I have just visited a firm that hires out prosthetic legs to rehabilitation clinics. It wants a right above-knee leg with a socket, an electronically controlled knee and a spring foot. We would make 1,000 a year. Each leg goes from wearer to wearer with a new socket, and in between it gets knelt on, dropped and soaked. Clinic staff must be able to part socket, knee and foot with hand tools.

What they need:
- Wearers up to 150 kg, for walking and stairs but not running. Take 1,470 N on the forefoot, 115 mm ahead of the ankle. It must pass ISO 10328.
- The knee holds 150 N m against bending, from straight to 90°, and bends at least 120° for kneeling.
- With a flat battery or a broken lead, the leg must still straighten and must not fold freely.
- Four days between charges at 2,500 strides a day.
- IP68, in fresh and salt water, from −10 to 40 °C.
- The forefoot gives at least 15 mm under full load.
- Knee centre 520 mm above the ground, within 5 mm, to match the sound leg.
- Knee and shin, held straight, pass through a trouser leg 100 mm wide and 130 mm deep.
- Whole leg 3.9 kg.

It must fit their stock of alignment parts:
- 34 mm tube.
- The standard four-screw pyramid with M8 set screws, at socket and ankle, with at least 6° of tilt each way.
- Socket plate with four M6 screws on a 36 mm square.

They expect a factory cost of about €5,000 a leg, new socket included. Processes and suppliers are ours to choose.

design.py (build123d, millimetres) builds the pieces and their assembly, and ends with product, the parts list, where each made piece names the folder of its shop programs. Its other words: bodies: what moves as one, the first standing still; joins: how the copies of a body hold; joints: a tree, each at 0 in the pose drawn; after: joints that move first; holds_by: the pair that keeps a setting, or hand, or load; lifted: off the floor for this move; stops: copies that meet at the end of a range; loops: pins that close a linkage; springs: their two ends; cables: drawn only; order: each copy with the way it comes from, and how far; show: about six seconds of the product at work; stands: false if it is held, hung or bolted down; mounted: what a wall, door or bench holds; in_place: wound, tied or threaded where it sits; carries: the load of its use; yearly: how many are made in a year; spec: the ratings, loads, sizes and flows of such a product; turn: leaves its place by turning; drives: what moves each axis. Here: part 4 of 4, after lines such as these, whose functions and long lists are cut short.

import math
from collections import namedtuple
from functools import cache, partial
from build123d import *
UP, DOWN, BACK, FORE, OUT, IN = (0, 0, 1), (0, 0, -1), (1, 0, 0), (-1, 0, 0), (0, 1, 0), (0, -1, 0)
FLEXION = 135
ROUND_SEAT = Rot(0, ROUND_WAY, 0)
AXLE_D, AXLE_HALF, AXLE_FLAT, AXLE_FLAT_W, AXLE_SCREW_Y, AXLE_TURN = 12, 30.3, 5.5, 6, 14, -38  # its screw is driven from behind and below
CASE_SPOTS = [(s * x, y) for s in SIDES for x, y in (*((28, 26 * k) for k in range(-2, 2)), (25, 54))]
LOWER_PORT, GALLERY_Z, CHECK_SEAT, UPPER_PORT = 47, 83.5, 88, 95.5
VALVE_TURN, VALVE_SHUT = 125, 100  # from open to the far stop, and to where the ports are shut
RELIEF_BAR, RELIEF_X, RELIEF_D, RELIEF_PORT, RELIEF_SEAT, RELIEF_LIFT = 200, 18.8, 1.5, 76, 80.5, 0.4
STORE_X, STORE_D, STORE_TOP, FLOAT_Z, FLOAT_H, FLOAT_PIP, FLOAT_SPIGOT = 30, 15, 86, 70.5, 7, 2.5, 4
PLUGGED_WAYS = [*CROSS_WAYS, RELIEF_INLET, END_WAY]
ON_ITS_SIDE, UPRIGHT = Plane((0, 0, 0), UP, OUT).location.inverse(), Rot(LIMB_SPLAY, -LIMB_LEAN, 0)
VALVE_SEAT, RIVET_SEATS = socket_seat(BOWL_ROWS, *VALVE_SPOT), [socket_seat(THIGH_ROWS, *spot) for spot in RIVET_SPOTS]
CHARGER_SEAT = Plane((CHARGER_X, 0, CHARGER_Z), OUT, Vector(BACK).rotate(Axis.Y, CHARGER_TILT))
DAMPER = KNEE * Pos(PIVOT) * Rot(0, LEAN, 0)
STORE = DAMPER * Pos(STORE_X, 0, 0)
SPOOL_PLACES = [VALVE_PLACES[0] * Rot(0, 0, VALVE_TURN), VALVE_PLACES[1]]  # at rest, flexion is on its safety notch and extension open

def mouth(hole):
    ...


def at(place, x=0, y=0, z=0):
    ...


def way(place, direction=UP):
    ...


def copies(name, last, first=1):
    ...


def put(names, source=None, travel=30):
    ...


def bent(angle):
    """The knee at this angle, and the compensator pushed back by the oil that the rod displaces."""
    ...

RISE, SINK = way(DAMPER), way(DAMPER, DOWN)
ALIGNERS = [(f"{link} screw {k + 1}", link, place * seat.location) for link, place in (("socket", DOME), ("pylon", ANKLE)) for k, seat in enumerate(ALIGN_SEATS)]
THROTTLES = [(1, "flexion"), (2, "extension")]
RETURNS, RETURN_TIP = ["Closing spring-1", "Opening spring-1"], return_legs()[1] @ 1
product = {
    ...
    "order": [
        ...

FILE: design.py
        *[{"group": f"{name} valve", "steps": [
            put(f"Valve sleeve-{k}"), put([f"Sleeve seal-{k}", f"Nose seal-{k}", f"Spool seal-{k}"], RISE), put(f"Valve spool-{k}", RISE, 40),
            put(f"Stop pin-{k}", way(SPOOL_PLACES[k - 1], BACK)), put(RETURNS[k - 1], RISE)]} for k, name in THROTTLES],
        {"group": "compensator", "steps": [put("Compensator piston-1"), put("Compensator seal-1", RISE)]},
        {"group": "motor cap", "steps": [put("Motor cap-1"), put("Motor gasket-1", RISE)]},
        {"group": "damper", "steps": [
            put("Cylinder-1"), put("Pivot bush-2", OUT), put("Moment gauge-1", way(DAMPER, FORE)), put("@flexion valve", SINK, 70), put("@extension valve", SINK, 70),
            put(copies("Check ball", 2), RISE, 40), put(copies("Check spring", 2), RISE, 40), put(copies("Check plug", 2) + copies("Riser plug", 2), RISE),
            put("Relief ball-1", RISE, 50), put("Relief spring-1", RISE, 50), put("Relief plug-1", RISE), put("Drain plug-1", way(DAMPER, BACK)),
            *[put(f"Cross plug-{k + 1}", way(DAMPER * mouth(h))) for k, h in enumerate(PLUGGED_WAYS)],
            put("@compensator", SINK, 90), put("Compensator spring-1", SINK, 80), put("Compensator cup-1", SINK, 60),
            put("Extension spring-1", RISE, 100), put("@rod", RISE, 50),
            *[put([f"Valve motor-{k}", f"Motor shaft-{k}"], SINK, 60) for k, _ in THROTTLES], put("Fill plug-1", OUT),
            put("Screw seal-1", SINK), put("@motor cap", SINK, 50), put(["Motor cap screw-1", *copies("Cap ear screw", 2)], SINK, 60), {"put": copies("Cap potting", 2), "in_place": "poured"},
            put("Damper housing-1", way(DAMPER, BACK), 50), put(copies("Housing screw", 2), RISE)]},
        {"group": "head", "steps": [put("Knee head-1"), put("Knee pyramid-1", UP), put("Head cover-1", way(ROUND_SEAT)),
                                    *[put(f"{name}-{k}", side) for k, side in ((1, IN), (2, OUT)) for name in ("Crank bush", "Thrust washer", "Axle seal")]]},
        {"group": "axle", "steps": [put("Axle-1"), put("Magnet holder-1", OUT), put("Magnet-1", OUT)]},
        {"group": "sensor cap", "steps": [put("Axle cap-2"), put("Angle sensor-1", OUT)]},
        {"group": "case", "steps": [put("Electronics case-1"), put(["Vibrator-1", "Cell-1"], BACK), put("Main board-1", BACK), put(copies("Board screw", 4), BACK),
                                    {"put": ["Case potting-1"], "in_place": "poured"}, put("Case gasket-1", BACK)]},
        {"group": "pylon", "steps": [put("Sensor end-1"), put(copies("Pylon gauge", 4), UP, 70), put("Pylon board-1", UP, 60), put("Pylon bung-1", UP, 40), put("Pylon tube-1", UP, 70), put("Tube pin-1", OUT)]},
        {"group": "foot", "steps": [
            put("Main spring-1"), put("Foot pyramid-1", UP), put("Backing plate-1", DOWN), put(copies("Ankle screw", 3), DOWN), put("Heel wedge-1", DOWN, 100),
            put("Sole plate-1", DOWN), put(copies("Toe screw", 2), DOWN), put(["Toe tread-1", "Heel tread-1"], DOWN), put("Instep pad-1", IN, 60)]},
        {"group": "socket", "steps": [
            put("Outer socket-1"), {"put": ["Anchor plate-1"], "path": [[0, 0, 110], [30, 20, 200]]}, put(copies("Anchor spacer", 4), DOWN),
            put("Socket receiver-1", DOWN), put(copies("Anchor screw", 4), UP, 50),
            put("Inner socket-1", way(UPRIGHT.inverse()), 300), put("Air valve-1", VALVE_SEAT.z_dir),
            *[put(f"Socket rivet-{k + 1}", -seat.z_dir) for k, seat in enumerate(RIVET_SEATS)]]},
        put("Frame-1"), put("Pylon jack-1", DOWN, 70), put("Needle bearing-1", IN), put("Needle bearing-2", OUT), put("Bumper-1", UP),
        put("Flexion stop-1", BACK, 50), put(copies("Stop screw", 2), BACK, 50),
        put("@head", UP, 50), put("@axle", OUT, 70),
        put("Axle screw-1", way(Rot(0, AXLE_TURN, 0), DOWN), 50),
        put("Axle cap-1", IN), put("@sensor cap", OUT), put(copies("Axle cap screw", 3), IN), put(copies("Axle cap screw", 6, 4), OUT),
        put("@damper", BACK, 80), put(["Crank pin-1", "Pivot pin-1"], OUT, 60), put(copies("Pin clip", 2), BACK), put(copies("Pin clip", 4, 3), FORE),
        put("Case lid-1", FORE), put("Cell pad-1", FORE), put("@case", FORE), put("Cell guard-1", FORE), put(copies("Case screw", len(CASE_SPOTS)), FORE),
        put("Pylon plug-1", DOWN, 70), put("@pylon", DOWN, 60), put("Clamp screw-1", IN),
        put("@foot", DOWN), put("@socket", UP), *[put(f"Alignment screw-{k + 1}", way(place)) for k, (_, _, place) in enumerate(ALIGNERS)],
        put("Shin cover-1", FORE, 120), put("Charging receiver-1", CHARGER_SEAT.z_dir), put(copies("Clasp", 2), BACK), put("Knee cap-1", FORE, 100),
    ],
    "show": [
        {"move": {"flexion valve": 50, **bent(18)}, "seconds": 0.6},
        {"move": {"flexion valve": VALVE_TURN, **bent(3)}, "seconds": 0.6},
        {"move": {"flexion valve": 90, **bent(65)}, "seconds": 0.7},
        {"move": {"flexion valve": 50, "extension valve": 55, **bent(0)}, "seconds": 0.7},
        {"move": {"flexion valve": 60, "extension valve": 0, **bent(FLEXION)}, "seconds": 1.7},
        {"move": {"flexion valve": 0, **bent(0)}, "seconds": 1.7},
    ],
    "stands": False,
    "mounted": ["Outer socket-1"],  # held on the wearer's limb by suction
    "carries": [{"on": ["Heel tread-1", "Toe tread-1"], "newtons": 1470, "way": UP}],  # a wearer of 150 kg
    "spec": {
        "grams": 3900,
        "volts": 3.7, "ip": 68,
        "loads": [{"in": "Cylinder-1", "bar": 1.05 * RELIEF_BAR}, {"joint": "knee", "newton_metres": 150}, {"on": "Toe tread-1", "newtons": 1470, "way": UP, "at": [-115, 0, 0]}],
        # The oil fills bore, passages and compensator; it is no piece
        "flows": [{"of": "hydraulic oil", "bar": RELIEF_BAR, "in": at(DAMPER, 8, 0, z), "out": at(STORE, -5, 0, STORE_TOP - 1), "open": {f"{name} valve": wide}, "shut": {f"{name} valve": shut}}
                  for name, z, wide, shut in (("flexion", LOWER_PORT, VALVE_TURN, VALVE_TURN - VALVE_SHUT), ("extension", UPPER_PORT + 1, 0, VALVE_SHUT))],
    },
}
